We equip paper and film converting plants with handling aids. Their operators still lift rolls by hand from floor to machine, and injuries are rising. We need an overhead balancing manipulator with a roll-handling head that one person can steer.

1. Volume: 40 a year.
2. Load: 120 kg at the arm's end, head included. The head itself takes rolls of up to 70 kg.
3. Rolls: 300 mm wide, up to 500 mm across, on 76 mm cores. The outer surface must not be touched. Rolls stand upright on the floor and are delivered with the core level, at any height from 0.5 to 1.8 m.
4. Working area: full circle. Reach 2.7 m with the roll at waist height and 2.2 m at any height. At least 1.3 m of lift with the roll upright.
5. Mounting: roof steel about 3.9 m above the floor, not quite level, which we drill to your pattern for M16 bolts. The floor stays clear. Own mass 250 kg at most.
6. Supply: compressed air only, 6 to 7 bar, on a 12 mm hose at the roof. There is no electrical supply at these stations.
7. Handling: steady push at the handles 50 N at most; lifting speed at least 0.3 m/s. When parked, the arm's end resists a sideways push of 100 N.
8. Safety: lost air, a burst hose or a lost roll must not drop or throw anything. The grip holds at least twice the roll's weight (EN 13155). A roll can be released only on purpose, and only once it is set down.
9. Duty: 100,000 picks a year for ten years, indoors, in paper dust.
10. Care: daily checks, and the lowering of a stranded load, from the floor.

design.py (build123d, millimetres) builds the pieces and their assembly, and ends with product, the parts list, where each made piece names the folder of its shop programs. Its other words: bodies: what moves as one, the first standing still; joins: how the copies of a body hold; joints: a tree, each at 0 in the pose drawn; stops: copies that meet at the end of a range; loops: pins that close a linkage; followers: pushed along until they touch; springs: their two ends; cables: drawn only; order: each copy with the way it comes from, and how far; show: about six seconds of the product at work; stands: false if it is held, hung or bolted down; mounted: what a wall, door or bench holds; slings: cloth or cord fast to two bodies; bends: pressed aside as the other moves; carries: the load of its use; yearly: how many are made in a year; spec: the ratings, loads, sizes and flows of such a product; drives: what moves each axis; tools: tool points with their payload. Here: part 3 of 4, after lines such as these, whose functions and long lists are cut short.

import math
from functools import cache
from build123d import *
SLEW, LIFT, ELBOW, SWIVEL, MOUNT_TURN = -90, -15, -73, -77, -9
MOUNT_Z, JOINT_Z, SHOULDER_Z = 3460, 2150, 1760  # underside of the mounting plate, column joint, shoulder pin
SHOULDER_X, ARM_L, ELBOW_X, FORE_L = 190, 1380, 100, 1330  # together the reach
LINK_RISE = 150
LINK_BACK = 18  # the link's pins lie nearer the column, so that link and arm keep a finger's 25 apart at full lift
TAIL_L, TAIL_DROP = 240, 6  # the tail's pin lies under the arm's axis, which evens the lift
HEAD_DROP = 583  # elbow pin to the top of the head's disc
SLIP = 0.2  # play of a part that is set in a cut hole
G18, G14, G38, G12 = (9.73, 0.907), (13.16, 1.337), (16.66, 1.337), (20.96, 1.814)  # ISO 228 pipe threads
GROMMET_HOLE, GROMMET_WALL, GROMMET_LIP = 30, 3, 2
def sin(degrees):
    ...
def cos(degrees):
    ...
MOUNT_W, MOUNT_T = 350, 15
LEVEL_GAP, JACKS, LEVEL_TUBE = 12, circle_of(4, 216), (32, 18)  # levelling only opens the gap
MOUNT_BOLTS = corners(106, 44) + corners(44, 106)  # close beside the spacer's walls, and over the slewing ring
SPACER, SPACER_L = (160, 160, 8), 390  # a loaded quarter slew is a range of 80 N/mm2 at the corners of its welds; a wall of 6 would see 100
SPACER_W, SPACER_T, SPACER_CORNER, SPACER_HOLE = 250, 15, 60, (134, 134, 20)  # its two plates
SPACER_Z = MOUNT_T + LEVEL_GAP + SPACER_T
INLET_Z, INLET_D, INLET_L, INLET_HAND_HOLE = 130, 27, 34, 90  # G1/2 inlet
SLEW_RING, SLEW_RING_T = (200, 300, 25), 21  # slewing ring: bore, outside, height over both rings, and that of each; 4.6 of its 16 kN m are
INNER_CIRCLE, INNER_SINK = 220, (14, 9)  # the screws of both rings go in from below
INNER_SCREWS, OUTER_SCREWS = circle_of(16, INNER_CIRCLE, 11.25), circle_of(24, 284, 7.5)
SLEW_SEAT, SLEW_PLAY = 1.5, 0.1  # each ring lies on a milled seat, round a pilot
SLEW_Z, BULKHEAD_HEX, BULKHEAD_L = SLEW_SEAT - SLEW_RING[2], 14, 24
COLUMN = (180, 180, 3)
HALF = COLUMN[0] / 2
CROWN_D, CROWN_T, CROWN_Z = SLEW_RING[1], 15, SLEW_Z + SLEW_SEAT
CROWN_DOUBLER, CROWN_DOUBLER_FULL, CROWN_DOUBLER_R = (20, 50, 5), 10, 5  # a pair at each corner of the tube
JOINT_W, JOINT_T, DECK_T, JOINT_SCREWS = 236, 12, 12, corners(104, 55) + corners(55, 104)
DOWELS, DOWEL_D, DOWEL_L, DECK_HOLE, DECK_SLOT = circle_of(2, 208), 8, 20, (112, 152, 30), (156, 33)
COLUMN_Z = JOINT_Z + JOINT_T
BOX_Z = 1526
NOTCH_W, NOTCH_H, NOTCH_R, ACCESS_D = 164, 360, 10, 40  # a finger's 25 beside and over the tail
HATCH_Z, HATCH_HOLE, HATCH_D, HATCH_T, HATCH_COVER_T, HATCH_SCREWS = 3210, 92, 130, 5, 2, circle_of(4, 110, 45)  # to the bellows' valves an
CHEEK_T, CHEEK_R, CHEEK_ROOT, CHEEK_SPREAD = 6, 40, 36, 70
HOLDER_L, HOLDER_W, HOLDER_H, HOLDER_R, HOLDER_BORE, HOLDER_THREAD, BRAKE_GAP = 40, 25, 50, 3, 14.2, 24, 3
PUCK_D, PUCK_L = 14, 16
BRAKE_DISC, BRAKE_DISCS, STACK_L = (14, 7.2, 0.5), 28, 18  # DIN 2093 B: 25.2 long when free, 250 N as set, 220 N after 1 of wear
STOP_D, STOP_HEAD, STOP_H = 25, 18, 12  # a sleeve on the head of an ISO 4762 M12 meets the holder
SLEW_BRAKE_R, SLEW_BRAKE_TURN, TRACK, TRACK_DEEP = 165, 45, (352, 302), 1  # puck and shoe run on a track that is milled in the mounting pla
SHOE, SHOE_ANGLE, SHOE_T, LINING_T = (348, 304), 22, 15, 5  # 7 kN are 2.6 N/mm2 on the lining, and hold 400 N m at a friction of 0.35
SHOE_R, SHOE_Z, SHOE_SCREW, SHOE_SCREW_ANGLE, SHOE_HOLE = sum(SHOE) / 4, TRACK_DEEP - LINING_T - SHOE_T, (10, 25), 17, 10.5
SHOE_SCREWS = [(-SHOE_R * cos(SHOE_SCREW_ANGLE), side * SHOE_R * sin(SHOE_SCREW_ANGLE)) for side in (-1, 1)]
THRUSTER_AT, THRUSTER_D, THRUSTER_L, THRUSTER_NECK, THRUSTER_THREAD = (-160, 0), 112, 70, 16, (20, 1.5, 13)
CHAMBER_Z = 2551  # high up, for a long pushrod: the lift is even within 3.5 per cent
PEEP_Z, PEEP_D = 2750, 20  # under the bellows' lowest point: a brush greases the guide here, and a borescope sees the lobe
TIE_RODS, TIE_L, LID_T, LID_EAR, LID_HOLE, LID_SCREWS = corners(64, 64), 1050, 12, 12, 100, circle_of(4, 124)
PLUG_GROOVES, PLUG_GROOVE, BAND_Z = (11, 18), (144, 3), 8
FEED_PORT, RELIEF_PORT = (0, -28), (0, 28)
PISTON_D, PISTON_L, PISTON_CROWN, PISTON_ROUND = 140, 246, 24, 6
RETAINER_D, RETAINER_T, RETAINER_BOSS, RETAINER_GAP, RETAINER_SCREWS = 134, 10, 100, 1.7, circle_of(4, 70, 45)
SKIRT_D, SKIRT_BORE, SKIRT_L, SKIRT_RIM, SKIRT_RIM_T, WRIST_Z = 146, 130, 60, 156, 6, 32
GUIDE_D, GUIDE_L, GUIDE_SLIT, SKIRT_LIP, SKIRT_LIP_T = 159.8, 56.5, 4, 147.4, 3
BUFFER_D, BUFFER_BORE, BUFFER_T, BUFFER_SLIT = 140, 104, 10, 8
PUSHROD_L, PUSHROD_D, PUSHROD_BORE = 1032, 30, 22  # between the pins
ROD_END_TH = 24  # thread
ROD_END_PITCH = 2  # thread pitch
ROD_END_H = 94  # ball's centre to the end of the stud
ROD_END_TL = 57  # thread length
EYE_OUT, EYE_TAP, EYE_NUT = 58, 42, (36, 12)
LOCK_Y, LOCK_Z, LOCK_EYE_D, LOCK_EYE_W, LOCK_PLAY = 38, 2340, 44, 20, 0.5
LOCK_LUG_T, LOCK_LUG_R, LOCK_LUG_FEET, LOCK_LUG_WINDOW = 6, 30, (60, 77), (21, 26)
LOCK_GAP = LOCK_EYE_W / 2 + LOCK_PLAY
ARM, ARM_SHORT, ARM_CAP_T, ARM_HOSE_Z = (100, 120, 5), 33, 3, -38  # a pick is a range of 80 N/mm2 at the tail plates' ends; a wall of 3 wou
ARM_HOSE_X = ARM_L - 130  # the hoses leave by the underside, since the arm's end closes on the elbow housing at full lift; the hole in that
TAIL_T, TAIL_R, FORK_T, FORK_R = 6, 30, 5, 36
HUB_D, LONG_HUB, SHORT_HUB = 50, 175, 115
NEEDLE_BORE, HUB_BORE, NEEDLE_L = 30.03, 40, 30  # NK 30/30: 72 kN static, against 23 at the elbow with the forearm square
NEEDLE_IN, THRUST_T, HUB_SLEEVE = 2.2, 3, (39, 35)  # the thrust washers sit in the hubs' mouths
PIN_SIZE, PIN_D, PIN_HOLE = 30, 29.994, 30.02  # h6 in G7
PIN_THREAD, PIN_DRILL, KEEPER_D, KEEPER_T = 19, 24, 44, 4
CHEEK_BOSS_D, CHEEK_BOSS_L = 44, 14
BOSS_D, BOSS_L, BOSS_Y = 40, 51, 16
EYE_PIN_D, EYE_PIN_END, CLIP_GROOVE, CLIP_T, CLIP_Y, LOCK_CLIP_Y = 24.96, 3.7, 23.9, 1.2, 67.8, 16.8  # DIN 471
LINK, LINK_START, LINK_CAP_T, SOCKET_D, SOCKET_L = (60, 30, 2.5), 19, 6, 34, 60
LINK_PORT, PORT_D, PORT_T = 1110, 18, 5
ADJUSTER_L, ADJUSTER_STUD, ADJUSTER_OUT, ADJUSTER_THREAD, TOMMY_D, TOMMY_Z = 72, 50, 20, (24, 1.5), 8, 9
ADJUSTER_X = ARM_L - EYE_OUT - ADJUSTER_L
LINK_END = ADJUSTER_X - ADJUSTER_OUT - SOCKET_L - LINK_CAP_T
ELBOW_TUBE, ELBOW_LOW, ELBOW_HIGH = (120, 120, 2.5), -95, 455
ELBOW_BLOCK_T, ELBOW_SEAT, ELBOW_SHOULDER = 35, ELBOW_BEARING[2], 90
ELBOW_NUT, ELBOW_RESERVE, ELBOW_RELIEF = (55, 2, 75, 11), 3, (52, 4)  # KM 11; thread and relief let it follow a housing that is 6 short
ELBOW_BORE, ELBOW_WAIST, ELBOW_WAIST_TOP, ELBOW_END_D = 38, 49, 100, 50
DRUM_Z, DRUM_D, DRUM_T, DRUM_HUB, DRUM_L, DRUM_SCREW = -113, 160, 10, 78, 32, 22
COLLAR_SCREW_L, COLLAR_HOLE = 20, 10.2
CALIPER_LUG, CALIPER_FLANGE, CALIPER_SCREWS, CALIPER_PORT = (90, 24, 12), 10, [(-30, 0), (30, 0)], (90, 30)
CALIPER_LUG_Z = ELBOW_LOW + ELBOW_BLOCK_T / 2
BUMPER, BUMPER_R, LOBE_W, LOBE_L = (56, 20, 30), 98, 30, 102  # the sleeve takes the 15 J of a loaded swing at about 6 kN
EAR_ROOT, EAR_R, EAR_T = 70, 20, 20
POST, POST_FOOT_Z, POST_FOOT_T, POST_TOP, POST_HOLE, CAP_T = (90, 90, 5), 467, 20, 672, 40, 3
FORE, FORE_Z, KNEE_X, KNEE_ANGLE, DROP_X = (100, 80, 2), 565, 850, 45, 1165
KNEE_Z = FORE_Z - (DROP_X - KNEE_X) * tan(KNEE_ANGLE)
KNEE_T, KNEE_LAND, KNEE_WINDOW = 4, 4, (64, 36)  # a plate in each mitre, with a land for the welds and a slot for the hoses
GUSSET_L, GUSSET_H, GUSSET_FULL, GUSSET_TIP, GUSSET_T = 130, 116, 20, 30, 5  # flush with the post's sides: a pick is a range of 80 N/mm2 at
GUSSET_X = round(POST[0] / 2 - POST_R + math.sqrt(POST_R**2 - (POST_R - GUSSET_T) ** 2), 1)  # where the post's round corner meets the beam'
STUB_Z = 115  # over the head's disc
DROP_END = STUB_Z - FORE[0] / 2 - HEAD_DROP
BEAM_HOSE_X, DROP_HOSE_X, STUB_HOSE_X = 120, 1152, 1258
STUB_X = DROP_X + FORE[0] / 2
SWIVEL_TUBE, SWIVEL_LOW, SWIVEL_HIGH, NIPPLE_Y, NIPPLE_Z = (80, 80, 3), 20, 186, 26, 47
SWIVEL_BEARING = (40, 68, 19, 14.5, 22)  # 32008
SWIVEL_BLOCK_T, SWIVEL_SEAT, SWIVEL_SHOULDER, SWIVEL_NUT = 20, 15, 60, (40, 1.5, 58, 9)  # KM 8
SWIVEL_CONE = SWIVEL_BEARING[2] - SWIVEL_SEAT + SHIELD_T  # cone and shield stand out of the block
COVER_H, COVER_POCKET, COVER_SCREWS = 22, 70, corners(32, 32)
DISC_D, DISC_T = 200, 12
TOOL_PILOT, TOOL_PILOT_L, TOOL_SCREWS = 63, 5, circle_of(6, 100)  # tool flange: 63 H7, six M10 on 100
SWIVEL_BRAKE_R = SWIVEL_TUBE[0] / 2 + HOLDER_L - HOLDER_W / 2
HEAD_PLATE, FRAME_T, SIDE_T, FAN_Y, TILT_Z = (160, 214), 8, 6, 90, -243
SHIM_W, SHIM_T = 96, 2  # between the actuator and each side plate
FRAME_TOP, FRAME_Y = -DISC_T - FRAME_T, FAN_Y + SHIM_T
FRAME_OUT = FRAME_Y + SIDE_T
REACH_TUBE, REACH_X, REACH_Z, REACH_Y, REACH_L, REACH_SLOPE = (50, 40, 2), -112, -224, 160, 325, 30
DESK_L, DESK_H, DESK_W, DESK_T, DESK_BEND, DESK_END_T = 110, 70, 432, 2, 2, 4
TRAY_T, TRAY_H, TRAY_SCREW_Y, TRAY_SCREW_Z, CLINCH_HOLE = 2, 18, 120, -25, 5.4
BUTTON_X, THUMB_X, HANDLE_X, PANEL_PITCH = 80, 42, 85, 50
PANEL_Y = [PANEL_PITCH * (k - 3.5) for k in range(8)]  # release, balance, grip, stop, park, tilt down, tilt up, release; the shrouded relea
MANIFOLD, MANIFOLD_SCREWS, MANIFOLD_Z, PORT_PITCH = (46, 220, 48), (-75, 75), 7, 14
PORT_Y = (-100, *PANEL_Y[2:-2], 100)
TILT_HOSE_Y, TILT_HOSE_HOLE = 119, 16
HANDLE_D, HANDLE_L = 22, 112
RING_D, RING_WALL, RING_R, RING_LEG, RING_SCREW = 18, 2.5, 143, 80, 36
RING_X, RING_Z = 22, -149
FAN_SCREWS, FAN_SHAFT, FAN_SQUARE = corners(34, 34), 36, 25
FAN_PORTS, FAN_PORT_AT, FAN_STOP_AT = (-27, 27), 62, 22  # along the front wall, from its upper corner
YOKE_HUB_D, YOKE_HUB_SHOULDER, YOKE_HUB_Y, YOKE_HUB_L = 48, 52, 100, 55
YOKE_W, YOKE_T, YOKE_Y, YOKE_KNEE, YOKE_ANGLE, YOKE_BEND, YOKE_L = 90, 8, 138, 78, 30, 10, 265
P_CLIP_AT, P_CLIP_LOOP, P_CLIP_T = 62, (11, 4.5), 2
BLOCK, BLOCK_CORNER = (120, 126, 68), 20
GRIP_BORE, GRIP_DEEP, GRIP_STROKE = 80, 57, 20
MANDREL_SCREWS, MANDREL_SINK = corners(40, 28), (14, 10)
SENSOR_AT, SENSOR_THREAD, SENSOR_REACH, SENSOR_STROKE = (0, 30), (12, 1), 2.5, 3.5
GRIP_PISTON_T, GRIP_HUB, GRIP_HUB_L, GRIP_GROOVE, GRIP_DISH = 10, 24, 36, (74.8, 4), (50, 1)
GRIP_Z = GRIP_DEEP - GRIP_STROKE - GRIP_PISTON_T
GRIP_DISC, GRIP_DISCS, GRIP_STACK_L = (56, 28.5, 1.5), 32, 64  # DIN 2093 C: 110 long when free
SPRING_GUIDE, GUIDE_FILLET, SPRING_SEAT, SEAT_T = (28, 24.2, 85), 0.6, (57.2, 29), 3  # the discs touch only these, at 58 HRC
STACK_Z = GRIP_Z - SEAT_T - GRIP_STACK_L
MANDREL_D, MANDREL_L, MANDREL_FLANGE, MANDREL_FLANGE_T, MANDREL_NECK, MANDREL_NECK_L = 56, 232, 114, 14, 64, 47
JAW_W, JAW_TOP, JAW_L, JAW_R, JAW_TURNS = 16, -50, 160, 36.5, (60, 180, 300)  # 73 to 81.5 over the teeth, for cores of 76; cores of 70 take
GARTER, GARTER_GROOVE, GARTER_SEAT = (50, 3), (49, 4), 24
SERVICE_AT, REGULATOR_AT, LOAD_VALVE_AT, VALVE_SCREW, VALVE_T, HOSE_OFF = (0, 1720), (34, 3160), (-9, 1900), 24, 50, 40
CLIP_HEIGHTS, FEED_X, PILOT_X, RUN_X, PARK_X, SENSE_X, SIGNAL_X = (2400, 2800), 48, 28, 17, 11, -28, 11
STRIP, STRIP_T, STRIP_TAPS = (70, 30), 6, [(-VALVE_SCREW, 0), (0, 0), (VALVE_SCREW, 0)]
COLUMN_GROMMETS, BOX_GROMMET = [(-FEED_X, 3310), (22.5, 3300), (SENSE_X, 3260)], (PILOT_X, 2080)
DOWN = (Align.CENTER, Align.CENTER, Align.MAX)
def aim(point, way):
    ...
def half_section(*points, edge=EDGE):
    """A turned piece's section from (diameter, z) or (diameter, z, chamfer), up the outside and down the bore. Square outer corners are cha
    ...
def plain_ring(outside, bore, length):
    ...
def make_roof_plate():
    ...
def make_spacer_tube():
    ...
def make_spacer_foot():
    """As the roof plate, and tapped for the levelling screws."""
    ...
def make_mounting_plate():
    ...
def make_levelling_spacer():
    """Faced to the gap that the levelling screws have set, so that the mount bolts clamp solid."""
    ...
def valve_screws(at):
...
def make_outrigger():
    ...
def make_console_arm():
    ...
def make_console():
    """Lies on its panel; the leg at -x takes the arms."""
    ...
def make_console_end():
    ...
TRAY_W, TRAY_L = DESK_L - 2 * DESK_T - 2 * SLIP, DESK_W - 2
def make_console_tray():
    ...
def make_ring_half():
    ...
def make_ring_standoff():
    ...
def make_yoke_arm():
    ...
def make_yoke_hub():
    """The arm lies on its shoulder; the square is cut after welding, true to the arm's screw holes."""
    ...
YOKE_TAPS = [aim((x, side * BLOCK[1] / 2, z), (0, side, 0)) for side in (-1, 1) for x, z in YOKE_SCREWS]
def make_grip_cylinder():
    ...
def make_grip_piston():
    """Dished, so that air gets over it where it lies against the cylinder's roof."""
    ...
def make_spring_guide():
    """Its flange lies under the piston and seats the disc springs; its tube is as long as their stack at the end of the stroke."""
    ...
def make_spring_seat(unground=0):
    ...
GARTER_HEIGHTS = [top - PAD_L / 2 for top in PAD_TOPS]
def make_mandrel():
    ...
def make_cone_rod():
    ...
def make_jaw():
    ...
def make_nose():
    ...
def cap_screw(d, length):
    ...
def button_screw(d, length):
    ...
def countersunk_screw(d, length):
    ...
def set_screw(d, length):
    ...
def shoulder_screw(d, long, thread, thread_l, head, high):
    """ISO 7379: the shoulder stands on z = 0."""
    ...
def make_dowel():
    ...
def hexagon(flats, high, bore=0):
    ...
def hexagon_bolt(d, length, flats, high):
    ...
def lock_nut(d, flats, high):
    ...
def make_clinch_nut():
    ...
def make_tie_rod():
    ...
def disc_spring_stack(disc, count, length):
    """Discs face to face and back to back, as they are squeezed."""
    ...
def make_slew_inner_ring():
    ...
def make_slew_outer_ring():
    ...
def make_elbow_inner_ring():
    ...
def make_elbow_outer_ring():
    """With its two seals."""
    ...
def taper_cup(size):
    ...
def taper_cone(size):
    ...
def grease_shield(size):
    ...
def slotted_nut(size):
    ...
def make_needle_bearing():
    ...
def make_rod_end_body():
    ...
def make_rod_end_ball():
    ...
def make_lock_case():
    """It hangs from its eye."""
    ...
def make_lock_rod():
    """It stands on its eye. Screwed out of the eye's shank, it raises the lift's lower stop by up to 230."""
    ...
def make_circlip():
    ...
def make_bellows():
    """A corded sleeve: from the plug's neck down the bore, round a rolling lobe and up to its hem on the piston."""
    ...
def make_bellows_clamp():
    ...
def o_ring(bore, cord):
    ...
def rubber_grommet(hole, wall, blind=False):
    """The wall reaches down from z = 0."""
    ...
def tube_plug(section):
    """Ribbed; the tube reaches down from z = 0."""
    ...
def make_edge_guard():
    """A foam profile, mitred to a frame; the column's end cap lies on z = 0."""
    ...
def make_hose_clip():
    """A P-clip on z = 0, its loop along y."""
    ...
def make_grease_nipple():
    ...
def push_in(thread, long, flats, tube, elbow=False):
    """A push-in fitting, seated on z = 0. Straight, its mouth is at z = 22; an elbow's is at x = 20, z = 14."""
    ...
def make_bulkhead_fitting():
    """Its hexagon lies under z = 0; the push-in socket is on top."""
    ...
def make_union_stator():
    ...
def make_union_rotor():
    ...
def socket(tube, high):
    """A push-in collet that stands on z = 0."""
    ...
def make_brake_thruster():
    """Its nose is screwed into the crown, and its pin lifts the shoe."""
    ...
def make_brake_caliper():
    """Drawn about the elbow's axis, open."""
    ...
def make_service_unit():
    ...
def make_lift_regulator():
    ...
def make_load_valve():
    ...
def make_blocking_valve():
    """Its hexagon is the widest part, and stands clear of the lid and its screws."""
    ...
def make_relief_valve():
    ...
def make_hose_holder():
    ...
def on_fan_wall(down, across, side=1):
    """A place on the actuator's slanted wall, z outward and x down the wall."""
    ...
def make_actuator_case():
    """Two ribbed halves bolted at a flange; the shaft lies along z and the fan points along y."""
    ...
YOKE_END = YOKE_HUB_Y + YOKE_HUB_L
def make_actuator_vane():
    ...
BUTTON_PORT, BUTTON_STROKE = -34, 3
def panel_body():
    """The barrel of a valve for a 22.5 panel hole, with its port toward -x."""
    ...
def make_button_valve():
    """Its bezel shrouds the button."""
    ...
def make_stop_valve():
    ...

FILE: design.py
def make_stop_button():
    with BuildPart() as button:
        revolve(half_section((0, -4), (16, -4), (16, 6 + BUTTON_STROKE), (26, 6 + BUTTON_STROKE), (26, 18), (32, 18), (32, 28, 4), (0, 28)), Axis.Z)
    return button.part


def make_button():
    with BuildPart() as button:
        revolve(half_section((0, -4), (16, -4), (16, 6 + BUTTON_STROKE), (26, 6 + BUTTON_STROKE), (26, 16, 3), (0, 16)), Axis.Z)
    return button.part


def make_balance_regulator():
    with BuildPart() as regulator:
        add(panel_body())
        revolve(half_section((0, 6), (22, 6, 0), (22, 24, 2), (0, 24)), Axis.Z)
    return regulator.part


# The manifold's end ports: side of the console, column, row, tube
END_PORTS = {"supply": (1, 0, -1, 8), "pilot": (1, 1, -1, 6), "reservoir": (1, 1, 0, 6), "run": (1, 0, 0, 4), "park": (1, -1, -1, 4), "grip": (1, -1, 0, 6), "up": (1, 0, 1, 4), "right": (1, 1, 1, 4),
             "sensor": (-1, -1, 0, 4), "set down": (-1, 1, 0, 4), "tilt down": (-1, 0, -1, 6), "tilt up": (-1, 0, 0, 6), "down": (-1, 0, 1, 4), "left": (-1, 1, 1, 4)}


def end_port(name):
    side, column, row, _ = END_PORTS[name]
    return MANIFOLD[0] / 2 + column * PORT_PITCH, side * MANIFOLD[1] / 2, MANIFOLD_Z + row * PORT_PITCH


def make_valve_manifold():
    deep, long, high = MANIFOLD
    ports = [(aim(end_port(name), (0, side, 0)), tube) for name, (side, _, _, tube) in END_PORTS.items()] + [(aim((deep, y, DESK_H / 2 + BUTTON_PORT), (1, 0, 0)), 4) for y in PORT_Y]
    with BuildPart() as block:
        with Locations((0, 0, MANIFOLD_Z)):
            Box(deep, long, high, align=(Align.MIN, Align.CENTER, Align.CENTER))
        with Locations(*[(deep, y, MANIFOLD_Z + 10) for y in PANEL_Y[2:-2]]):  # the air-piloted valves
            Box(24, 20, 20)
        for place, tube in ports:
            with Locations(place):
                add(socket(tube, 3))
                Cylinder(tube / 2 + 0.1, 8, align=DOWN, mode=Mode.SUBTRACT)
        with Locations(*[aim((0, y, MANIFOLD_Z), (-1, 0, 0)) for y in MANIFOLD_SCREWS]):
            Hole(5 / 2, 12)
    return block.part


def make_handle():
    with BuildPart() as handle:
        revolve(half_section((0, -16), (10, -16), (10, 0), (HANDLE_D + 6, 0), (HANDLE_D + 6, 14), (HANDLE_D - 2, 20), (HANDLE_D, 60), (HANDLE_D, HANDLE_L, 4), (0, HANDLE_L)), Axis.Z)
    return handle.part


SENSOR_TIP, SENSOR_H = GRIP_DEEP - BLOCK[2] - SENSOR_REACH, 26


def make_roll_sensor():
    """Screwed into the cylinder's roof. The piston reaches its plunger only if the jaws find no core."""
    nose = SENSOR_TIP + SENSOR_STROKE
    with BuildPart() as valve:
        add(hexagon(17, 8))
        revolve(half_section((0, nose), (SENSOR_THREAD[0], nose), (SENSOR_THREAD[0], 0), (15, 0, 0), (15, SENSOR_H), (0, SENSOR_H)), Axis.Z)
        with Locations((0, 0, SENSOR_STROKE)):
            Cylinder(5.05 / 2, -SENSOR_TIP, align=DOWN, mode=Mode.SUBTRACT)
        with Locations((0, 0, SENSOR_H)):
            Hole(2.1, 10)
    return valve.part


def make_sensor_plunger():
    with BuildPart() as plunger:
        revolve(half_section((0, SENSOR_TIP), (5, SENSOR_TIP), (5, 0), (0, 0)), Axis.Z)
    return plunger.part


# ================================================================ where the links stand
FLIP = Rot(180, 0, 0)
SIDEWAYS = Plane.XZ.location  # x stays, y goes up, z goes to -y
LENGTHWAYS = Plane.YZ.location  # z goes along x, y goes up
MOUNT = Pos(0, 0, MOUNT_Z) * Rot(0, 0, MOUNT_TURN)
COL = Rot(0, 0, SLEW)
TOP = COL * Pos(0, 0, MOUNT_Z)
BACK = COL * Plane((-HALF, 0, 0), x_dir=(0, -1, 0), z_dir=(-1, 0, 0)).location
ON_STRIP = BACK * Pos(0, 0, STRIP_T)
SHOULDER = COL * Pos(SHOULDER_X, 0, SHOULDER_Z)
BOOM = SHOULDER * Rot(0, -LIFT, 0)
LINK_PIN = Pos(-LINK_BACK, 0, LINK_RISE)
STAY = SHOULDER * LINK_PIN * Rot(0, -LIFT, 0)
TAIL, BOOM_END = BOOM * Pos(-TAIL_L, 0, -TAIL_DROP), BOOM * Pos(ARM_L, 0, 0)
PISTON = COL * Pos(0, 0, PISTON_Z)
WRIST = PISTON * Pos(0, 0, WRIST_Z)
ROD = WRIST * Rot(0, -math.degrees(math.asin(tail_pin(LIFT)[0] / PUSHROD_L)), 0)
LOCK_PIN = COL * Pos(0, LOCK_Y, LOCK_Z)
LOCK = LOCK_PIN * Rot(0, -math.degrees(math.asin(tail_pin(LIFT)[0] / lock_length(LIFT))), 0)
LOCK_ROD = LOCK * Pos(0, 0, -lock_length(LIFT))
ELB = SHOULDER * Pos(ARM_L * cos(LIFT) + ELBOW_X, 0, ARM_L * sin(LIFT))
KNUCKLE = ELB * Pos(-ELBOW_X, 0, 0)
LINK_EYE = KNUCKLE * LINK_PIN
JIB = ELB * Rot(0, 0, ELBOW)
NECK = JIB * Pos(FORE_L, 0, -HEAD_DROP)
HEAD = NECK * Rot(0, 0, SWIVEL)
REACH = HEAD * Pos(REACH_X, 0, REACH_Z) * Rot(0, 0, 180) * Rot(0, REACH_SLOPE, 0)
DESK = REACH * Pos(REACH_L, 0, 0)
TILT = HEAD * Pos(0, 0, TILT_Z)
FAN = TILT * SIDEWAYS
GRIP = TILT * Pos(0, 0, -YOKE_L)
SIDES = (-1, 1)

BRAKES = [TOP * Rot(0, 0, SLEW_BRAKE_TURN) * Pos(-SLEW_BRAKE_R, 0, TRACK_DEEP) * Rot(0, 180, 0), ELB * Pos(0, -(ELBOW_TUBE[1] + HOLDER_W) / 2, DRUM_Z), NECK * Pos(0, SWIVEL_BRAKE_R, 0) * Rot(0, 0, -90)]
PIVOTS = [(SHOULDER, LONG_HUB, SHOULDER_SPAN), (SHOULDER * LINK_PIN, LONG_HUB, SHOULDER_SPAN), (KNUCKLE, SHORT_HUB, ELBOW_SPAN), (TILT, 0, 2 * YOKE_END)]
EYES = [ROD, ROD * Pos(0, 0, -PUSHROD_L) * Rot(0, 180, 0), STAY * Pos(ARM_L, 0, 0) * Rot(0, 90, 0)]
ELBOW_RACES = [ELB * Pos(0, 0, ELBOW_HIGH - ELBOW_SEAT), ELB * Pos(0, 0, ELBOW_LOW + ELBOW_SEAT) * FLIP]
KNEES = [JIB * Pos(KNEE_X, 0, FORE_Z) * Rot(0, 90 + UPPER_MITRE, 0), JIB * Pos(DROP_X, 0, KNEE_Z) * Rot(0, 180 - LOWER_MITRE, 0)]
SWIVEL_RACES = [NECK * Pos(0, 0, SWIVEL_HIGH - SWIVEL_SEAT), NECK * Pos(0, 0, SWIVEL_LOW + SWIVEL_SEAT) * FLIP]
PANEL = [DESK * Pos(BUTTON_X, y, DESK_H / 2) * Rot(0, 0, turn) for y, turn in zip(PANEL_Y, (0, -90, 0, 0, 0, 0, 90, 0))]
THUMBS = [DESK * Plane((THUMB_X, side * (DESK_W / 2 + DESK_END_T), 0), x_dir=(0, 0, -1), z_dir=(0, side, 0)).location for side in SIDES]
BUTTONS = [PANEL[k] for k in (0, 7, 2, 5, 6)] + THUMBS + [PANEL[4], PANEL[3]]
BALANCE = PANEL[1]
GROMMETS = ([BACK * Pos(x, z) for x, z in (*COLUMN_GROMMETS, BOX_GROMMET)]
            + [BOOM * aim((ARM_SHORT - ARM_CAP_T, 0, ARM_HOSE_Z), (-1, 0, 0))]
            + [JIB * Pos(DROP_HOSE_X, 0, DROP_END - CAP_T) * FLIP, NECK * Pos(0, 0, SWIVEL_HIGH + COVER_H)])
ARM_GROMMET = BOOM * Pos(ARM_HOSE_X, 0, -ARM[1] / 2) * FLIP
FOREARM_GROMMETS = [JIB * Pos(BEAM_HOSE_X, 0, FORE_Z - FORE[0] / 2) * FLIP] + [JIB * aim((STUB_HOSE_X, 0, STUB_Z - HEAD_DROP + side * FORE[0] / 2), (0, 0, side)) for side in SIDES]
UNDER_CROWN = [TOP * Pos(0, 0, CROWN_Z - CROWN_T) * Rot(0, 0, turn) for turn in (0, 90, 180, 270)]
HATCH = COL * on_side(0, HATCH_Z)
VALVES_AT = (SERVICE_AT, REGULATOR_AT, LOAD_VALVE_AT)
COLLAR_SCREWS = [JIB * Rot(0, 0, turn) * aim((ELBOW_BORE / 2 + COLLAR_SCREW_L, 0, DRUM_Z - DRUM_SCREW), (1, 0, 0)) for turn in (0, 90, 180, 270)]
ELBOW_STOP = ELB * Pos(-BUMPER_R, 0, ELBOW_HIGH) * Rot(0, 0, 180)
CALIPER_SEAT = ELB * Pos(ELBOW_TUBE[0] / 2, 0, CALIPER_LUG_Z) * LENGTHWAYS
OUTRIGGERS = [REACH * Plane((0, side * FRAME_OUT, 0), x_dir=(-1, 0, 0), z_dir=(0, side, 0)).location for side in SIDES]
P_CLIPS = [TILT * Plane((0, side * (YOKE_Y - YOKE_T), -P_CLIP_AT), x_dir=(1, 0, 0), z_dir=(0, -side, 0)).location for side in SIDES]
INLET = MOUNT * aim((0, SPACER[1] / 2 - INLET_L / 2, SPACER_Z + INLET_Z), (0, -1, 0))
UNION = MOUNT * Pos(0, 0, -BULKHEAD_HEX)
LINK_TAP = STAY * Plane((LINK_PORT, -LINK[0] / 2 - PORT_T, 0), x_dir=(1, 0, 0), z_dir=(0, -1, 0)).location
TILT_TAPS = [FAN * on_fan_wall(FAN_PORT_AT, z) for z in FAN_PORTS]
GRIP_TAP = GRIP * Pos(0, 0, BLOCK[2]) * Rot(0, 0, -90)
SENSOR = GRIP * Pos(*SENSOR_AT, BLOCK[2])


def beside(side, y, thick):
    """A plate in the link's plane whose inner face lies at y on that side."""
    return Pos(0, side * y + (thick if side > 0 else 0), 0) * SIDEWAYS


def outward(side, y):
    return aim((0, side * y, 0), (0, side, 0))


def along(start, way, up):
    return Plane(start, x_dir=up, z_dir=way).location


if __name__ == "__main__":
    mount_bolt, level_spacer, jack, jack_nut = hexagon_bolt(16, 40, 24, 10), make_levelling_spacer(), hexagon_bolt(12, 40, 18, 7.5), hexagon(18, 6, 12)
    holder, puck, brake_spring = make_brake_holder(), make_brake_puck(), disc_spring_stack(BRAKE_DISC, BRAKE_DISCS, STACK_L)
    tie_rod, tie_nut, foot_nut, dowel = make_tie_rod(), lock_nut(8, 13, 6.8), hexagon(13, 6.8, 8), make_dowel()
    strip, shoulder_sleeve, cheek_boss, hose_clip, crown_doubler = make_tapping_strip(), make_shoulder_sleeve(), make_cheek_boss(), make_hose_clip(), make_crown_doubler()
    grommet, forearm_grommet, clinch_nut, handle_nut = rubber_grommet(GROMMET_HOLE, GROMMET_WALL), rubber_grommet(GROMMET_HOLE, FORE[2]), make_clinch_nut(), lock_nut(10, 16, 8.4)
    blind_grommet, outrigger_grommet = rubber_grommet(ACCESS_D, COLUMN[2], True), rubber_grommet(TILT_HOSE_HOLE, REACH_TUBE[2])
    elbow_outer, elbow_inner, swivel_cup, swivel_cone, swivel_shield = make_elbow_outer_ring(), make_elbow_inner_ring(), taper_cup(SWIVEL_BEARING), taper_cone(SWIVEL_BEARING), grease_shield(SWIVEL_BEARING)

    shoulder_cheek, elbow_cheek, tail_plate, fork_plate, arm_cap = make_shoulder_cheek(), make_elbow_cheek(), make_tail_plate(), make_fork_plate(), make_arm_cap()
    shoulder_hub, shoulder_pin, keeper, needle, thrust = make_shoulder_hub(), make_shoulder_pin(), make_keeper(), make_needle_bearing(), plain_ring(HUB_BORE, PIN_SIZE + SLIP, THRUST_T)
    rod_end, ball, eye_nut, eye_pin, boss, circlip = make_rod_end_body(), make_rod_end_ball(), hexagon(*EYE_NUT, ROD_END_TH), make_eye_pin(), make_pin_boss(), make_circlip()
    buffer, wrist_spacer, elbow_block, swivel_block, hose_holder = make_lift_buffer(), make_wrist_spacer(), make_elbow_block(), make_swivel_block(), make_hose_holder()
    side_plate, outrigger, console_arm, console_end, ring_half, standoff = make_side_plate(), make_outrigger(), make_console_arm(), make_console_end(), make_ring_half(), make_ring_standoff()
    yoke_arm, yoke_hub, jaw, garter, yoke_screw, throttle = make_yoke_arm(), make_yoke_hub(), make_jaw(), o_ring(*GARTER), countersunk_screw(8, 25), push_in(G14[0], 7, 16, 6, True)
    shoe_screw, lock_lug, gusset, knee_plate, shim = shoulder_screw(*SHOE_SCREW, 8, 13, 16, 7), make_lock_lug(), make_forearm_gusset(), make_knee_plate(), make_actuator_shim()
    button_valve, button, panel_nut, handle, nipple = make_button_valve(), make_button(), hexagon(27, 3, 22), make_handle(), make_grease_nipple()
    assembly = Compound(children=[
        MOUNT * Pos(0, 0, SPACER_Z + SPACER_L) * make_roof_plate(),  # Roof plate-1
        MOUNT * Pos(0, 0, SPACER_Z) * make_spacer_tube(),  # Spacer tube-1
        MOUNT * Pos(0, 0, SPACER_Z - SPACER_T) * make_spacer_foot(),  # Spacer foot-1
        INLET * Pos(0, 0, -INLET_L) * plain_ring(INLET_D, G12[0], INLET_L),  # Inlet socket-1
        INLET * push_in(G12[0], 9, 24, 12),  # Inlet fitting-1
        MOUNT * make_mounting_plate(),  # Mounting plate-1
        *[MOUNT * Pos(x, y, SPACER_Z) * mount_bolt for x, y in MOUNT_BOLTS],  # Mount bolt
        *[MOUNT * Pos(x, y, MOUNT_T) * level_spacer for x, y in MOUNT_BOLTS],  # Levelling spacer
        *[MOUNT * Pos(x, y, MOUNT_T + 40) * jack for x, y in JACKS],  # Levelling screw
        *[MOUNT * Pos(x, y, SPACER_Z) * jack_nut for x, y in JACKS],  # Levelling nut
        MOUNT * Pos(0, 0, SLEW_Z) * make_slew_inner_ring(),  # Slew inner ring-1
        TOP * Pos(0, 0, SLEW_Z) * make_slew_outer_ring(),  # Slew outer ring-1
        *[MOUNT * Pos(x, y, SLEW_SEAT - SLEW_RING_T + INNER_SINK[1]) * FLIP * cap_screw(8, 30) for x, y in INNER_SCREWS],  # Slew screw
        *[TOP * Pos(x, y, CROWN_Z - CROWN_T) * FLIP * cap_screw(8, 30) for x, y in OUTER_SCREWS],  # Slew screw
        MOUNT * make_bulkhead_fitting(),  # Bulkhead fitting-1
        MOUNT * Pos(0, 0, MOUNT_T) * panel_nut,  # Bulkhead nut-1
        UNION * make_union_stator(),  # Rotary union stem-1
        UNION * make_union_rotor(),  # Rotary union body-1
        COL * Pos(0, 0, COLUMN_Z) * make_column_tube(),  # Column tube-1
        TOP * Pos(0, 0, CROWN_Z - CROWN_T) * make_column_crown(),  # Column crown-1
        *[place * beside(side, HALF, CROWN_DOUBLER[2]) * crown_doubler for place in UNDER_CROWN for side in SIDES],  # Crown doubler
        COL * Pos(0, 0, JOINT_Z) * make_column_flange(),  # Column flange-1
        HATCH * make_hatch_ring(),  # Hatch ring-1
        HATCH * Pos(0, 0, HATCH_T) * make_hatch_cover(),  # Hatch cover-1
        *[HATCH * Pos(x, y, HATCH_T + HATCH_COVER_T) * button_screw(4, 6) for x, y in HATCH_SCREWS],  # Hatch screw
        *[COL * Pos(x, y, COLUMN_Z) * cap_screw(10, 25) for x, y in JOINT_SCREWS],  # Column screw
        *[COL * Pos(x, y, JOINT_Z - DOWEL_L / 2) * dowel for x, y in DOWELS],  # Column dowel
        *[place * Pos(0, 0, BRAKE_GAP) * holder for place in BRAKES],  # Brake holder
        *[place * puck for place in BRAKES],  # Brake puck
        *[place * Pos(0, 0, PUCK_L) * brake_spring for place in BRAKES],  # Brake spring
        *[place * Pos(0, 0, PUCK_L + STACK_L + 16) * set_screw(16, 16) for place in BRAKES],  # Brake screw
        TOP * Pos(0, 0, SHOE_Z) * make_brake_shoe(),  # Brake shoe-1
        TOP * Pos(0, 0, SHOE_Z + SHOE_T) * make_brake_lining(),  # Brake lining-1
        *[TOP * Pos(x, y, SHOE_Z) * FLIP * shoe_screw for x, y in SHOE_SCREWS],  # Shoe screw
        TOP * Pos(*THRUSTER_AT, CROWN_Z - CROWN_T) * make_brake_thruster(),  # Brake thruster-1
        COL * Pos(0, 0, JOINT_Z - DECK_T) * make_shoulder_deck(),  # Shoulder deck-1
        *[LOCK_PIN * beside(side, LOCK_GAP, LOCK_LUG_T) * lock_lug for side in SIDES],  # Lock lug
        COL * Pos(0, 0, BOX_Z) * make_shoulder_tube(),  # Shoulder tube-1
        COL * Pos(0, 0, BOX_Z) * FLIP * tube_plug(COLUMN),  # Shoulder cap-1
        COL * Pos(0, 0, BOX_Z - CAP_T) * make_edge_guard(),  # Edge guard-1
        *[COL * on_side(ACCESS_X, ACCESS_Z, side) * blind_grommet for side in SIDES],  # Blind grommet
        COL * on_side(0, PEEP_Z) * blind_grommet,  # Blind grommet-3
        *[SHOULDER * beside(side, HALF, CHEEK_T) * shoulder_cheek for side in SIDES],  # Shoulder cheek
        *[place * outward(side, span / 2 - CHEEK_BOSS_L) * cheek_boss for place, long, span in PIVOTS[:3] for side in SIDES],  # Cheek boss
        COL * Pos(0, 0, FOOT_Z) * make_chamber_foot(),  # Chamber foot-1
        *[COL * Pos(x, y, FOOT_Z) * FLIP * foot_nut for x, y in TIE_RODS],  # Foot nut
        COL * Pos(0, 0, CHAMBER_Z) * make_chamber(),  # Chamber-1
        COL * Pos(0, 0, LID_Z) * make_chamber_lid(),  # Chamber lid-1
        COL * Pos(0, 0, PLUG_Z) * make_bellows_plug(),  # Bellows plug-1
        *[COL * Pos(x, y, LID_Z + LID_T) * cap_screw(6, 25) for x, y in LID_SCREWS],  # Lid screw
        *[COL * Pos(x, y, JOINT_Z - DECK_T + TIE_L) * tie_rod for x, y in TIE_RODS],  # Tie rod
        *[COL * Pos(x, y, LID_Z + LID_T) * tie_nut for x, y in TIE_RODS],  # Tie nut
        *[COL * Pos(0, 0, z) * buffer for z in (CHAMBER_Z, PLUG_Z - BUFFER_T)],  # Lift buffer
        COL * Pos(*FEED_PORT, LID_Z) * make_blocking_valve(),  # Blocking valve-1
        COL * Pos(*RELIEF_PORT, LID_Z) * make_relief_valve(),  # Relief valve-1
        PISTON * make_bellows(),  # Bellows-1
        COL * Pos(0, 0, PLUG_Z + BAND_Z) * make_bellows_clamp(),  # Bellows clamp-1
        PISTON * Pos(0, 0, PISTON_L) * make_bellows_retainer(),  # Bellows retainer-1
        *[PISTON * Pos(x, y, PISTON_L + RETAINER_T) * cap_screw(6, 20) for x, y in RETAINER_SCREWS],  # Retainer screw
        PISTON * make_lift_piston(),  # Lift piston-1
        PISTON * Pos(0, 0, SKIRT_L - GUIDE_L) * make_piston_guide(),  # Piston guide-1
        *[WRIST * outward(side, BOSS_Y) * wrist_spacer for side in SIDES],  # Wrist spacer
        ROD * Pos(0, 0, EYE_OUT - PUSHROD_L) * make_pushrod(),  # Pushrod-1
        *[place * rod_end for place in EYES],  # Rod end
        *[place * ball for place in EYES],  # Rod end ball
        *[place * Pos(0, 0, -EYE_OUT) * eye_nut for place in EYES],  # Rod end nut
        *[place * SIDEWAYS * eye_pin for place in EYES],  # Eye pin
        *[place * outward(side, BOSS_Y) * boss for place, side in ((TAIL, -1), (LINK_EYE, -1), (LINK_EYE, 1))],  # Pin boss
        TAIL * outward(1, LOCK_Y + LOCK_GAP) * make_lock_boss(),  # Lock boss-1
        TAIL * outward(1, BOSS_Y) * make_eye_spacer(),  # Eye spacer-1
        LOCK * make_lock_case(),  # Lift lock case-1
        LOCK_ROD * make_lock_rod(),  # Lift lock rod-1
        LOCK_PIN * SIDEWAYS * make_lock_pin(),  # Lock pin-1
        *[place * outward(side, y) * circlip for place, y in ((TAIL, CLIP_Y), (LINK_EYE, CLIP_Y), (LOCK_PIN, LOCK_CLIP_Y)) for side in SIDES],  # Circlip
        BOOM * Pos(ARM_SHORT, 0, 0) * LENGTHWAYS * make_arm_tube(),  # Arm tube-1
        *[BOOM * Pos(x, 0, 0) * LENGTHWAYS * arm_cap for x in (ARM_SHORT - ARM_CAP_T, ARM_L - ARM_SHORT)],  # Arm cap
        *[BOOM * beside(side, ARM[0] / 2, TAIL_T) * tail_plate for side in SIDES],  # Tail plate
        *[BOOM_END * Rot(0, 180, 0) * beside(side, ARM[0] / 2, FORK_T) * fork_plate for side in SIDES],  # Fork plate
        *[place * SIDEWAYS * shoulder_hub for place in (BOOM, STAY)],  # Shoulder hub
        BOOM_END * SIDEWAYS * make_elbow_hub(),  # Elbow hub-1
        *[place * outward(side, long / 2 - NEEDLE_L - NEEDLE_IN) * needle for place, long, span in PIVOTS[:3] for side in SIDES],  # Needle bearing
        *[place * outward(1, -sleeve_length(LONG_HUB) / 2) * shoulder_sleeve for place in (BOOM, STAY)],  # Shoulder sleeve
        BOOM_END * outward(1, -sleeve_length(SHORT_HUB) / 2) * make_elbow_sleeve(),  # Elbow sleeve-1
        *[place * outward(side, long / 2 - NEEDLE_IN) * thrust for place, long, span in PIVOTS[:3] for side in SIDES],  # Thrust washer
        *[place * SIDEWAYS * shoulder_pin for place, long, span in PIVOTS[:2]],  # Shoulder pin
        KNUCKLE * SIDEWAYS * make_elbow_pin(),  # Elbow pin-1
        *[place * outward(side, span / 2) * keeper for place, long, span in PIVOTS for side in SIDES],  # Keeper
        *[place * outward(side, span / 2 + KEEPER_T) * button_screw(8, 20) for place, long, span in PIVOTS for side in SIDES],  # Keeper screw
        STAY * Pos(LINK_START, 0, 0) * LENGTHWAYS * make_link_tube(),  # Link tube-1
        STAY * Pos(LINK_END, 0, 0) * LENGTHWAYS * make_link_cap(),  # Link cap-1
        STAY * Pos(LINK_END + LINK_CAP_T, 0, 0) * LENGTHWAYS * make_link_socket(),  # Link socket-1
        STAY * Pos(ADJUSTER_X, 0, 0) * LENGTHWAYS * make_link_adjuster(),  # Link adjuster-1
        STAY * Pos(ADJUSTER_X - ADJUSTER_OUT, 0, 0) * LENGTHWAYS * eye_nut,  # Adjuster nut-1
        LINK_TAP * Pos(0, 0, -PORT_T) * make_link_port(),  # Link port-1
        LINK_TAP * push_in(5, 4, 10, 6, True),  # Reservoir fitting-1
        ELB * Pos(0, 0, ELBOW_LOW + ELBOW_BLOCK_T) * make_elbow_tube(),  # Elbow tube-1
        *[place * Pos(0, 0, ELBOW_SEAT - ELBOW_BLOCK_T) * elbow_block for place in ELBOW_RACES],  # Elbow block
        *[KNUCKLE * beside(side, ELBOW_TUBE[1] / 2, CHEEK_T) * elbow_cheek for side in SIDES],  # Elbow cheek
        ELBOW_STOP * Pos(0, 0, -EAR_T) * make_stop_ear(),  # Stop ear-1
        ELBOW_STOP * plain_ring(BUMPER[0], BUMPER[1] + 0.1, BUMPER[2]),  # Elbow bumper-1
        ELBOW_STOP * shoulder_screw(*BUMPER[1:], 16, 22, 30, 14),  # Bumper screw-1
        CALIPER_SEAT * make_caliper_lug(),  # Caliper lug-1
        ELB * make_brake_caliper(),  # Brake caliper-1
        *[CALIPER_SEAT * Pos(x, y, CALIPER_LUG[2] + CALIPER_FLANGE) * cap_screw(10, 20) for x, y in CALIPER_SCREWS],  # Caliper screw
        *[place * elbow_outer for place in ELBOW_RACES],  # Elbow bearing outer ring
        *[place * elbow_inner for place in ELBOW_RACES],  # Elbow bearing inner ring
        JIB * make_elbow_spindle(),  # Elbow spindle-1
        JIB * Pos(0, 0, ELBOW_LOW) * FLIP * slotted_nut(ELBOW_NUT),  # Elbow nut-1
        JIB * Pos(0, 0, DRUM_Z) * make_elbow_disc(),  # Elbow disc-1
        *[place * set_screw(10, COLLAR_SCREW_L) for place in COLLAR_SCREWS],  # Collar screw
        JIB * Pos(0, 0, POST_FOOT_Z) * make_post_foot(),  # Post foot-1
        JIB * Pos(0, 0, POST_Z) * make_post_tube(),  # Post tube-1
        JIB * Pos(0, 0, POST_TOP - CAP_T) * tube_plug(POST),  # Post cap-1
        JIB * Pos(0, 0, POST_Z) * POST_HOLES[0][0] * rubber_grommet(POST_HOLE, POST[2]),  # Post grommet-1
        JIB * along((POST[0] / 2, 0, FORE_Z), (1, 0, 0), (0, 0, 1)) * make_forearm_beam(),  # Forearm beam-1
        *[JIB * Pos(GUSSET_X, 0, FORE_Z) * beside(side, FORE[1] / 2, GUSSET_T) * gusset for side in SIDES],  # Forearm gusset
        JIB * along((KNEE_X, 0, FORE_Z), (cos(KNEE_ANGLE), 0, -sin(KNEE_ANGLE)), (sin(KNEE_ANGLE), 0, cos(KNEE_ANGLE))) * Pos(0, 0, KNEE_SHORT) * make_forearm_slope(),  # Forearm slope-1
        JIB * along((DROP_X, 0, KNEE_Z - KNEE_SHORT), (0, 0, -1), (1, 0, 0)) * make_drop_tube(),  # Drop tube-1
        *[place * Pos(0, 0, -KNEE_T / 2) * knee_plate for place in KNEES],  # Knee plate
        JIB * Pos(DROP_X, 0, DROP_END - CAP_T) * make_drop_cap(),  # Drop cap-1
        JIB * along((STUB_X, 0, STUB_Z - HEAD_DROP), (1, 0, 0), (0, 0, 1)) * make_forearm_stub(),  # Forearm stub-1
        NECK * Pos(0, 0, SWIVEL_Z) * make_swivel_tube(),  # Swivel tube-1
        *[NECK * Pos(0, 0, SWIVEL_Z) * place * nipple for place, d in SWIVEL_HOLES],  # Grease nipple
        *[place * Pos(0, 0, SWIVEL_SEAT - SWIVEL_BLOCK_T) * swivel_block for place in SWIVEL_RACES],  # Swivel block
        *[place * swivel_cup for place in SWIVEL_RACES],  # Swivel bearing cup
        *[place * swivel_cone for place in SWIVEL_RACES],  # Swivel bearing cone
        *[place * Pos(0, 0, SWIVEL_BEARING[2]) * swivel_shield for place in SWIVEL_RACES],  # Swivel grease shield
        NECK * Pos(0, 0, SWIVEL_HIGH) * make_swivel_cover(),  # Swivel cover-1
        *[NECK * Pos(x, y, SWIVEL_HIGH + COVER_H) * button_screw(4, 30) for x, y in COVER_SCREWS],  # Cover screw
        HEAD * make_head_spindle(),  # Head spindle-1
        HEAD * Pos(0, 0, SWIVEL_HIGH + SWIVEL_CONE) * slotted_nut(SWIVEL_NUT),  # Swivel nut-1
        HEAD * Pos(0, 0, -DISC_T) * make_head_disc(),  # Head disc-1
        HEAD * Pos(*STOP_AT) * cap_screw(12, 16),  # Stop screw-1
        HEAD * Pos(*STOP_AT) * plain_ring(STOP_D, STOP_HEAD + 0.1, STOP_H),  # Swivel bumper-1
        HEAD * Pos(0, 0, FRAME_TOP) * make_head_plate(),  # Head plate-1
        *[HEAD * Pos(x, y, FRAME_TOP) * FLIP * cap_screw(10, 20) for x, y in TOOL_SCREWS],  # Tool screw
        *[HEAD * beside(side, FRAME_Y, SIDE_T) * side_plate for side in SIDES],  # Side plate
        *[place * outrigger for place in OUTRIGGERS],  # Outrigger
        *[place * OUTRIGGER_HOLES[0][0] * outrigger_grommet for place in OUTRIGGERS],  # Outrigger grommet
        *[REACH * along((0, side * REACH_Y, 0), (1, 0, 0), (0, side, 0)) * console_arm for side in SIDES],  # Console arm
        DESK * Pos(DESK_L / 2, 0, DESK_H / 2) * FLIP * make_console(),  # Console-1
        *[DESK * Pos(DESK_L / 2, 0, 0) * beside(side, DESK_W / 2, DESK_END_T) * console_end for side in SIDES],  # Console end
        DESK * Pos(DESK_L / 2, 0, -DESK_H / 2) * make_console_tray(),  # Console tray-1
        *[DESK * aim((DESK_L / 2 + end * (TRAY_W / 2 - TRAY_T), side * TRAY_SCREW_Y, TRAY_SCREW_Z), (-end, 0, 0)) * clinch_nut for end in SIDES for side in SIDES],  # Tray nut
        *[DESK * aim((DESK_L * (1 + end) / 2, side * TRAY_SCREW_Y, TRAY_SCREW_Z), (end, 0, 0)) * button_screw(4, 8) for end in SIDES for side in SIDES],  # Tray screw
        DESK * Pos(DESK_T, 0, 0) * make_valve_manifold(),  # Valve manifold-1
        *[DESK * aim((0, y, MANIFOLD_Z), (-1, 0, 0)) * button_screw(5, 10) for y in MANIFOLD_SCREWS],  # Manifold screw
        *[place * button_valve for place in BUTTONS[:7]],  # Button valve
        *[place * button for place in BUTTONS[:2]],  # Release button
        BUTTONS[2] * button,  # Grip button-1
        *[place * button for place in BUTTONS[3:5]],  # Tilt button
        *[place * button for place in THUMBS],  # Lift button
        BUTTONS[7] * button_valve,  # Park valve-1
        BUTTONS[7] * button,  # Park button-1
        BUTTONS[8] * make_stop_valve(),  # Stop valve-1
        BUTTONS[8] * make_stop_button(),  # Stop button-1
        BALANCE * make_balance_regulator(),  # Balance regulator-1
        *[place * Pos(0, 0, -DESK_T) * FLIP * panel_nut for place in PANEL],  # Panel nut
        *[place * Pos(0, 0, -DESK_END_T) * FLIP * panel_nut for place in THUMBS],  # Panel nut
        *[DESK * Pos(HANDLE_X, 0, 0) * outward(side, DESK_W / 2 + DESK_END_T) * handle for side in SIDES],  # Handle
        *[DESK * Pos(HANDLE_X, 0, 0) * outward(side, DESK_W / 2) * FLIP * handle_nut for side in SIDES],  # Handle nut
        *[HEAD * Pos(RING_X, 0, RING_Z) * Rot(0, 0, turn) * ring_half for turn in (0, 180)],  # Ring handle half
        *[HEAD * Pos(x, 0, z) * outward(side, FRAME_OUT) * standoff for side in SIDES for x, z in RING_SCREWS],  # Ring standoff
        *[HEAD * Pos(x, 0, z) * outward(side, RING_R + RING_D / 2) * button_screw(6, 60) for side in SIDES for x, z in RING_SCREWS],  # Ring screw
        FAN * make_actuator_case(),  # Tilt actuator case-1
        FAN * make_actuator_vane(),  # Tilt actuator vane-1
        *[TILT * beside(side, FAN_Y, SHIM_T) * shim for side in SIDES],  # Actuator shim
        *[TILT * Pos(x, 0, z) * outward(side, FRAME_OUT) * cap_screw(10, 25) for side in SIDES for x, z in FAN_SCREWS],  # Actuator screw
        *[place * throttle for place in TILT_TAPS],  # Tilt throttle
        *[TILT * along((0, side * YOKE_Y, 0), (0, -side, 0), (0, 0, -1)) * yoke_arm for side in SIDES],  # Yoke arm
        *[TILT * along((0, side * YOKE_HUB_Y, 0), (0, side, 0), (1, 0, 0)) * yoke_hub for side in SIDES],  # Yoke hub
        *[place * hose_clip for place in P_CLIPS],  # Hose clip
        *[place * Pos(0, 0, P_CLIP_T) * button_screw(4, 8) for place in P_CLIPS],  # Clip screw
        *[GRIP * place * Pos(0, 0, YOKE_T) * yoke_screw for place in YOKE_TAPS],  # Yoke screw
        GRIP * make_grip_cylinder(),  # Grip cylinder-1
        GRIP_TAP * push_in(G18[0], 6, 13, 6, True),  # Grip fitting-1
        GRIP * Pos(0, 0, GRIP_Z) * make_grip_piston(),  # Grip piston-1

        GRIP * Pos(0, 0, GRIP_Z + GRIP_PISTON_T / 2) * o_ring(74, 3),  # Piston seal-1
        GRIP * Pos(0, 0, GRIP_Z - SEAT_T) * make_spring_guide(),  # Spring guide-1
        GRIP * Pos(0, 0, STACK_Z) * disc_spring_stack(GRIP_DISC, GRIP_DISCS, GRIP_STACK_L),  # Grip spring-1
        GRIP * Pos(0, 0, STACK_Z - SEAT_T) * make_spring_seat(),  # Spring seat-1
        GRIP * make_mandrel(),  # Mandrel-1
        *[GRIP * Pos(x, y, BLOCK[2] - MANDREL_SINK[1]) * cap_screw(8, 70) for x, y in MANDREL_SCREWS],  # Mandrel screw
        GRIP * make_cone_rod(),  # Cone rod-1
        *[GRIP * Rot(0, 0, turn) * along((0, -JAW_W / 2, 0), (0, 1, 0), (0, 0, 1)) * jaw for turn in JAW_TURNS],  # Jaw
        *[GRIP * Pos(0, 0, z) * garter for z in GARTER_HEIGHTS],  # Garter ring
        GRIP * Pos(0, 0, -MANDREL_L) * make_nose(),  # Nose-1
        SENSOR * make_roll_sensor(),  # Roll sensor-1
        SENSOR * make_sensor_plunger(),  # Sensor plunger-1
        *[BACK * Pos(x, z) * strip for x, z in (*VALVES_AT, *[(0, z) for z in CLIP_HEIGHTS])],  # Tapping strip
        ON_STRIP * Pos(*SERVICE_AT) * make_service_unit(),  # Service unit-1
        ON_STRIP * Pos(*REGULATOR_AT) * make_lift_regulator(),  # Lift regulator-1
        ON_STRIP * Pos(*LOAD_VALVE_AT) * make_load_valve(),  # Load valve-1
        *[ON_STRIP * Pos(x, z, VALVE_T) * cap_screw(5, 55) for at in VALVES_AT for x, z in valve_screws(at)],  # Valve screw
        *[ON_STRIP * Pos(0, z) * hose_holder for z in CLIP_HEIGHTS],  # Hose holder
        *[ON_STRIP * Pos(0, z, 5) * button_screw(5, 10) for z in CLIP_HEIGHTS],  # Holder screw
        *[place * grommet for place in GROMMETS],  # Grommet
        *[place * forearm_grommet for place in FOREARM_GROMMETS],  # Forearm grommet
        ARM_GROMMET * rubber_grommet(GROMMET_HOLE, ARM[2]),  # Arm grommet-1
    ])

# ================================================================ the product
X, Y, Z, NX, NY, NZ = (1, 0, 0), (0, 1, 0), (0, 0, 1), (-1, 0, 0), (0, -1, 0), (0, 0, -1)
YELLOW, RED, BLUE, BLACK = "#f2b705 paint", "#b81f28 paint", "#161d5c paint", "black paint"
S355, S235, ALU, POM = "structural steel S355", "mild steel S235", "aluminium 6061-T6", "acetal (POM)"


def at(frame, *point):
    return [round(v, 3) for v in (frame * Pos(*(point or (0, 0, 0)))).position]


def way(frame, direction):
    return [round(v, 6) for v in ((frame * Pos(*direction)).position - frame.position).normalized()]


def n(name, *numbers):
    return [f"{name}-{k}" for k in numbers or (1,)]


def every(name, count):
    return n(name, *range(1, count + 1))


def one(*names):
    return [f"{name}-1" for name in names]


def made(material, finish, *names):
    return {name: {"folder": name.lower().replace(" ", "_"), "material": material, "finish": finish} for name in names}


def bought(name, finish, material, grams, *threads):
    return {"bought": name, "finish": finish, "material": material, "grams": grams, **({"threads": list(threads)} if threads else {})}


def thread(male, size, start, end, place=Pos()):
    return {"male": male, "d": size[0], "pitch": size[1], "from": at(place, 0, 0, start), "to": at(place, 0, 0, end)}


def ring(label, grams, *threads):
    return bought(label, "ground steel", "bearing steel 100Cr6", grams, *threads)


ACTUATOR = "pneumatic quarter-turn vane actuator, 575 N m at 7 bar, square 25 at both ends"
BUTTON_VALVE = "3/2 push-button air valve, 22 mm panel mount, twin 4 mm push-in ports"
ROD_END = "rod end M24 x 2, male, right-hand, bore 25, 68 kN"
PARK_VALVE = "3/2 latching push-button air valve, 22 mm panel mount, twin 4 mm push-in ports"
STOP_VALVE = "3/2 emergency stop air valve, latching mushroom 32, yellow collar, 22 mm panel mount, twin 4 mm push-in ports"
ROLL_VALVE = "3/2 plunger air valve, pressure-tight screw-in stem M12 x 1, twin 4 mm push-in ports"
SLEWING_RING = "sealed crossed roller bearing, slewing ring 200 x 300 x 25, 24 M8 in the outer ring, 16 counterbores in the inner, static 130 kN"
SPHERICAL, TAPERED = "sealed spherical roller bearing 22211, 55 x 100 x 31", "taper roller bearing 32008, 40 x 68 x 19"
LIFT_LOCK = "self-contained hydraulic lock cylinder 32 x 305, 15 kN, velocity fuse each way that shuts at 0.14 m/s, cushioned ends, rod eye adjustable by 40"
ROTARY_UNION = "single-passage rotary air union G3/8, 12 mm push-in, 10 bar"
EYE_THREAD = (ROD_END_TH, ROD_END_PITCH)
pieces = {
    **made(S355, BLUE, "Roof plate", "Spacer tube", "Spacer foot"),
    **made(S355, YELLOW, "Mounting plate", "Column tube", "Column crown", "Column flange", "Shoulder deck", "Shoulder tube", "Shoulder cheek", "Cheek boss", "Brake holder", "Hatch ring", "Tapping strip",
           "Arm tube", "Arm cap", "Tail plate", "Fork plate", "Shoulder hub", "Elbow hub", "Pin boss", "Link tube", "Link cap", "Link socket", "Link port", "Elbow tube", "Elbow block", "Elbow cheek",
           "Stop ear", "Caliper lug", "Post foot", "Post tube", "Forearm beam", "Forearm slope", "Drop tube", "Drop cap", "Forearm stub", "Swivel tube", "Swivel block", "Lock lug", "Lock boss", "Forearm gusset"),
    **made(S355, "steel", "Elbow spindle"),
    **made(S355, "zinc steel", "Pushrod", "Link adjuster", "Elbow disc", "Levelling spacer", "Brake shoe"),
    **made(S235, RED, "Head plate", "Side plate", "Outrigger", "Console arm", "Console", "Console end", "Yoke arm", "Yoke hub"),
    **made("aluminium 5052-H32", RED, "Console tray"),
    **made("aluminium 5052-H32", YELLOW, "Hatch cover"),
    **made(S235, BLACK, "Ring handle half", "Ring standoff"),
    **made(S355, "blackened steel", "Head spindle", "Head disc"),
    **made(S235, "blackened steel", "Keeper"),
    **made(ALU, "aluminium", "Chamber foot", "Chamber", "Chamber lid", "Bellows plug", "Lift piston", "Bellows retainer", "Wrist spacer", "Shoulder sleeve", "Elbow sleeve",
           "Grip cylinder", "Grip piston", "Mandrel", "Eye spacer"),
    **made(ALU, YELLOW, "Swivel cover"),
    **made("hardened shaft steel", "ground steel", "Shoulder pin", "Elbow pin"),
    **made("alloy steel 42CrMo4", "blackened steel", "Eye pin", "Lock pin", "Cone rod", "Jaw"),
    **made("phenolic laminate", "brown plastic", "Brake puck", "Brake lining"),
    **made(POM, "black plastic", "Piston guide"),
    **made(POM, "#0d7a4c plastic", "Nose"),
    **made("rubber NBR", "black rubber", "Lift buffer"),
    **made("stainless steel 304", "stainless steel", "Actuator shim"),
    **made("case-hardening steel 16MnCr5", "steel", "Spring guide", "Spring seat"),
    **made(S355, YELLOW, "Knee plate", "Crown doubler"),
    **{name: {"bought": size} for name, size in {
        "Mount bolt": "ISO4017 M16x40", "Levelling screw": "ISO4017 M12x40", "Levelling nut": "ISO4035 M12", "Slew screw": "ISO4762 M8x30", "Column dowel": f"ISO2338 {DOWEL_D}x{DOWEL_L}",
        "Collar screw": f"ISO4026 M10x{COLLAR_SCREW_L}", "Caliper screw": "ISO4762 M10x20", "Column screw": "ISO4762 M10x25", "Hatch screw": "ISO7380 M4x6", "Brake screw": "ISO4026 M16x16", "Foot nut": "ISO4032 M8",
        "Lid screw": "ISO4762 M6x25", "Retainer screw": "ISO4762 M6x20", "Tie rod": f"ROD M8x{TIE_L}", "Tie nut": "ISO7040 M8", "Rod end nut": "ISO4035 M24x2", "Adjuster nut": "ISO4035 M24x1.5",
        "Keeper screw": "ISO7380 M8x20", "Cover screw": "ISO7380 M4x30", "Stop screw": "ISO4762 M12x16", "Tool screw": "ISO4762 M10x20", "Tray screw": "ISO7380 M4x8", "Tray nut": "CLINCH M4",
        "Manifold screw": "ISO7380 M5x10", "Handle nut": "ISO7040 M10", "Ring screw": "ISO7380 M6x60", "Actuator screw": "ISO4762 M10x25", "Yoke screw": "ISO10642 M8x25",
        "Mandrel screw": "ISO4762 M8x70", "Clip screw": "ISO7380 M4x8", "Valve screw": "ISO4762 M5x55", "Holder screw": "ISO7380 M5x10", "Piston seal": "ORING 74x3"}.items()},
    "Garter ring": bought("nitrile rubber ring 45 x 3, stretched to 50", "black rubber", "rubber", 1.3),
    "Brake spring": bought("stack of 28 disc springs 14 x 7.2 x 0.5, set alternately, 25.2 long when free", "blackened steel", "spring steel", 12),
    "Grip spring": bought("stack of 32 disc springs 56 x 28.5 x 1.5, set alternately, 110 long when free, 2620 N as fitted", "blackened steel", "spring steel", 690),
    "Slew inner ring": ring(SLEWING_RING, 2900),
    "Slew outer ring": ring(SLEWING_RING, 2850, *[thread(False, (8, 1.25), 0, SLEW_RING_T, Pos(x, y)) for x, y in OUTER_SCREWS]),
    "Elbow bearing outer ring": ring(SPHERICAL, 420),
    "Elbow bearing inner ring": ring(SPHERICAL, 580),
    "Swivel bearing cup": ring(TAPERED, 90),
    "Swivel bearing cone": ring(TAPERED, 180),
    "Swivel grease shield": bought("steel sealing ring for bearing 32008", "zinc steel", "steel", 7),
    "Elbow nut": bought("self-locking slotted shaft nut M55 x 2", "steel", "steel", 160, thread(False, ELBOW_NUT, 0, ELBOW_NUT[3])),
    "Swivel nut": bought("self-locking slotted shaft nut M40 x 1.5", "steel", "steel", 85, thread(False, SWIVEL_NUT, 0, SWIVEL_NUT[3])),
    "Needle bearing": bought("needle roller bearing with machined ring NK 30/30, 30 x 40 x 30, static 72 kN", "ground steel", "bearing steel", 104),
    "Thrust washer": bought("plain thrust washer 30 x 40 x 3", "black plastic", POM, 2),
    "Rod end": bought(ROD_END, "zinc steel", "steel", 430, thread(True, EYE_THREAD, -ROD_END_H, ROD_END_TL - ROD_END_H)),
    "Rod end ball": bought(ROD_END, "chrome", "bearing steel", 170),
    "Circlip": {**bought("shaft circlip DIN 471 25 x 1.2, groove 23.9 x 1.3", "blackened steel", "spring steel", 2), "flexible": True},
    "Bellows": bought("rolling-sleeve air bellows, cord-reinforced, bore 160, stroke 300, 8 bar", "black rubber", "rubber", 520),
    "Bellows clamp": bought("crimp ring 150 x 16 for an air sleeve", "aluminium", "aluminium", 62),
    "Elbow bumper": bought("polyurethane buffer sleeve 56 x 20 x 30, 90 Shore A", "#d9a21b plastic", "TPU", 77),
    "Swivel bumper": bought("polyurethane buffer sleeve 25 x 18 x 12, 90 Shore A", "black rubber", "TPU", 3.4),
    "Bumper screw": bought("shoulder screw 20 x 30, M16, ISO 7379, 12.9", "blackened steel", "alloy steel 12.9", 175, thread(True, (16, 2), -4.8, -22)),
    "Shoe screw": bought("shoulder screw 10 x 25, M8, ISO 7379, 12.9", "blackened steel", "alloy steel 12.9", 29, thread(True, (8, 1.25), -3, -13)),
    "Brake thruster": bought("spring-applied brake thruster, 7 kN, released by 5 bar on tandem pistons of 100, stroke 4, nose M20 x 1.5, 4 mm push-in port", "black paint", "aluminium", 1700,
                             thread(True, THRUSTER_THREAD, 0, THRUSTER_THREAD[2])),
    "Brake caliper": bought("spring-applied lever brake caliper for a 10 mm disc, 3.5 kN, released by 5 bar, two 4 mm push-in ports", "aluminium", "aluminium", 1200),
    "Lift lock case": bought(LIFT_LOCK, "black paint", "steel", 1450),
    "Lift lock rod": bought(LIFT_LOCK, "chrome", "steel", 1100),
    "Post cap": bought("ribbed end plug for tube 90 x 90 x 5", "#f2b705 plastic", "HDPE", 36),
    "Shoulder cap": bought("ribbed end plug for tube 180 x 180 x 3", "#f2b705 plastic", "HDPE", 120),
    "Edge guard": bought("self-adhesive polyurethane foam edge profile 40 x 40, 20 thick, mitred to a frame", "black rubber", "TPU", 170),
    "Hose clip": bought("nylon P-clip for 6 mm tube, hole 4.5", "black plastic", "PA6", 0.7),
    "Grease nipple": bought("cone grease nipple M6 x 1, straight", "blackened steel", "steel", 3, thread(True, (6, 1), 0, -5.5)),
    "Grommet": bought("slim rubber grommet, hole 30, bore 24, wall 3", "black rubber", "rubber", 3),
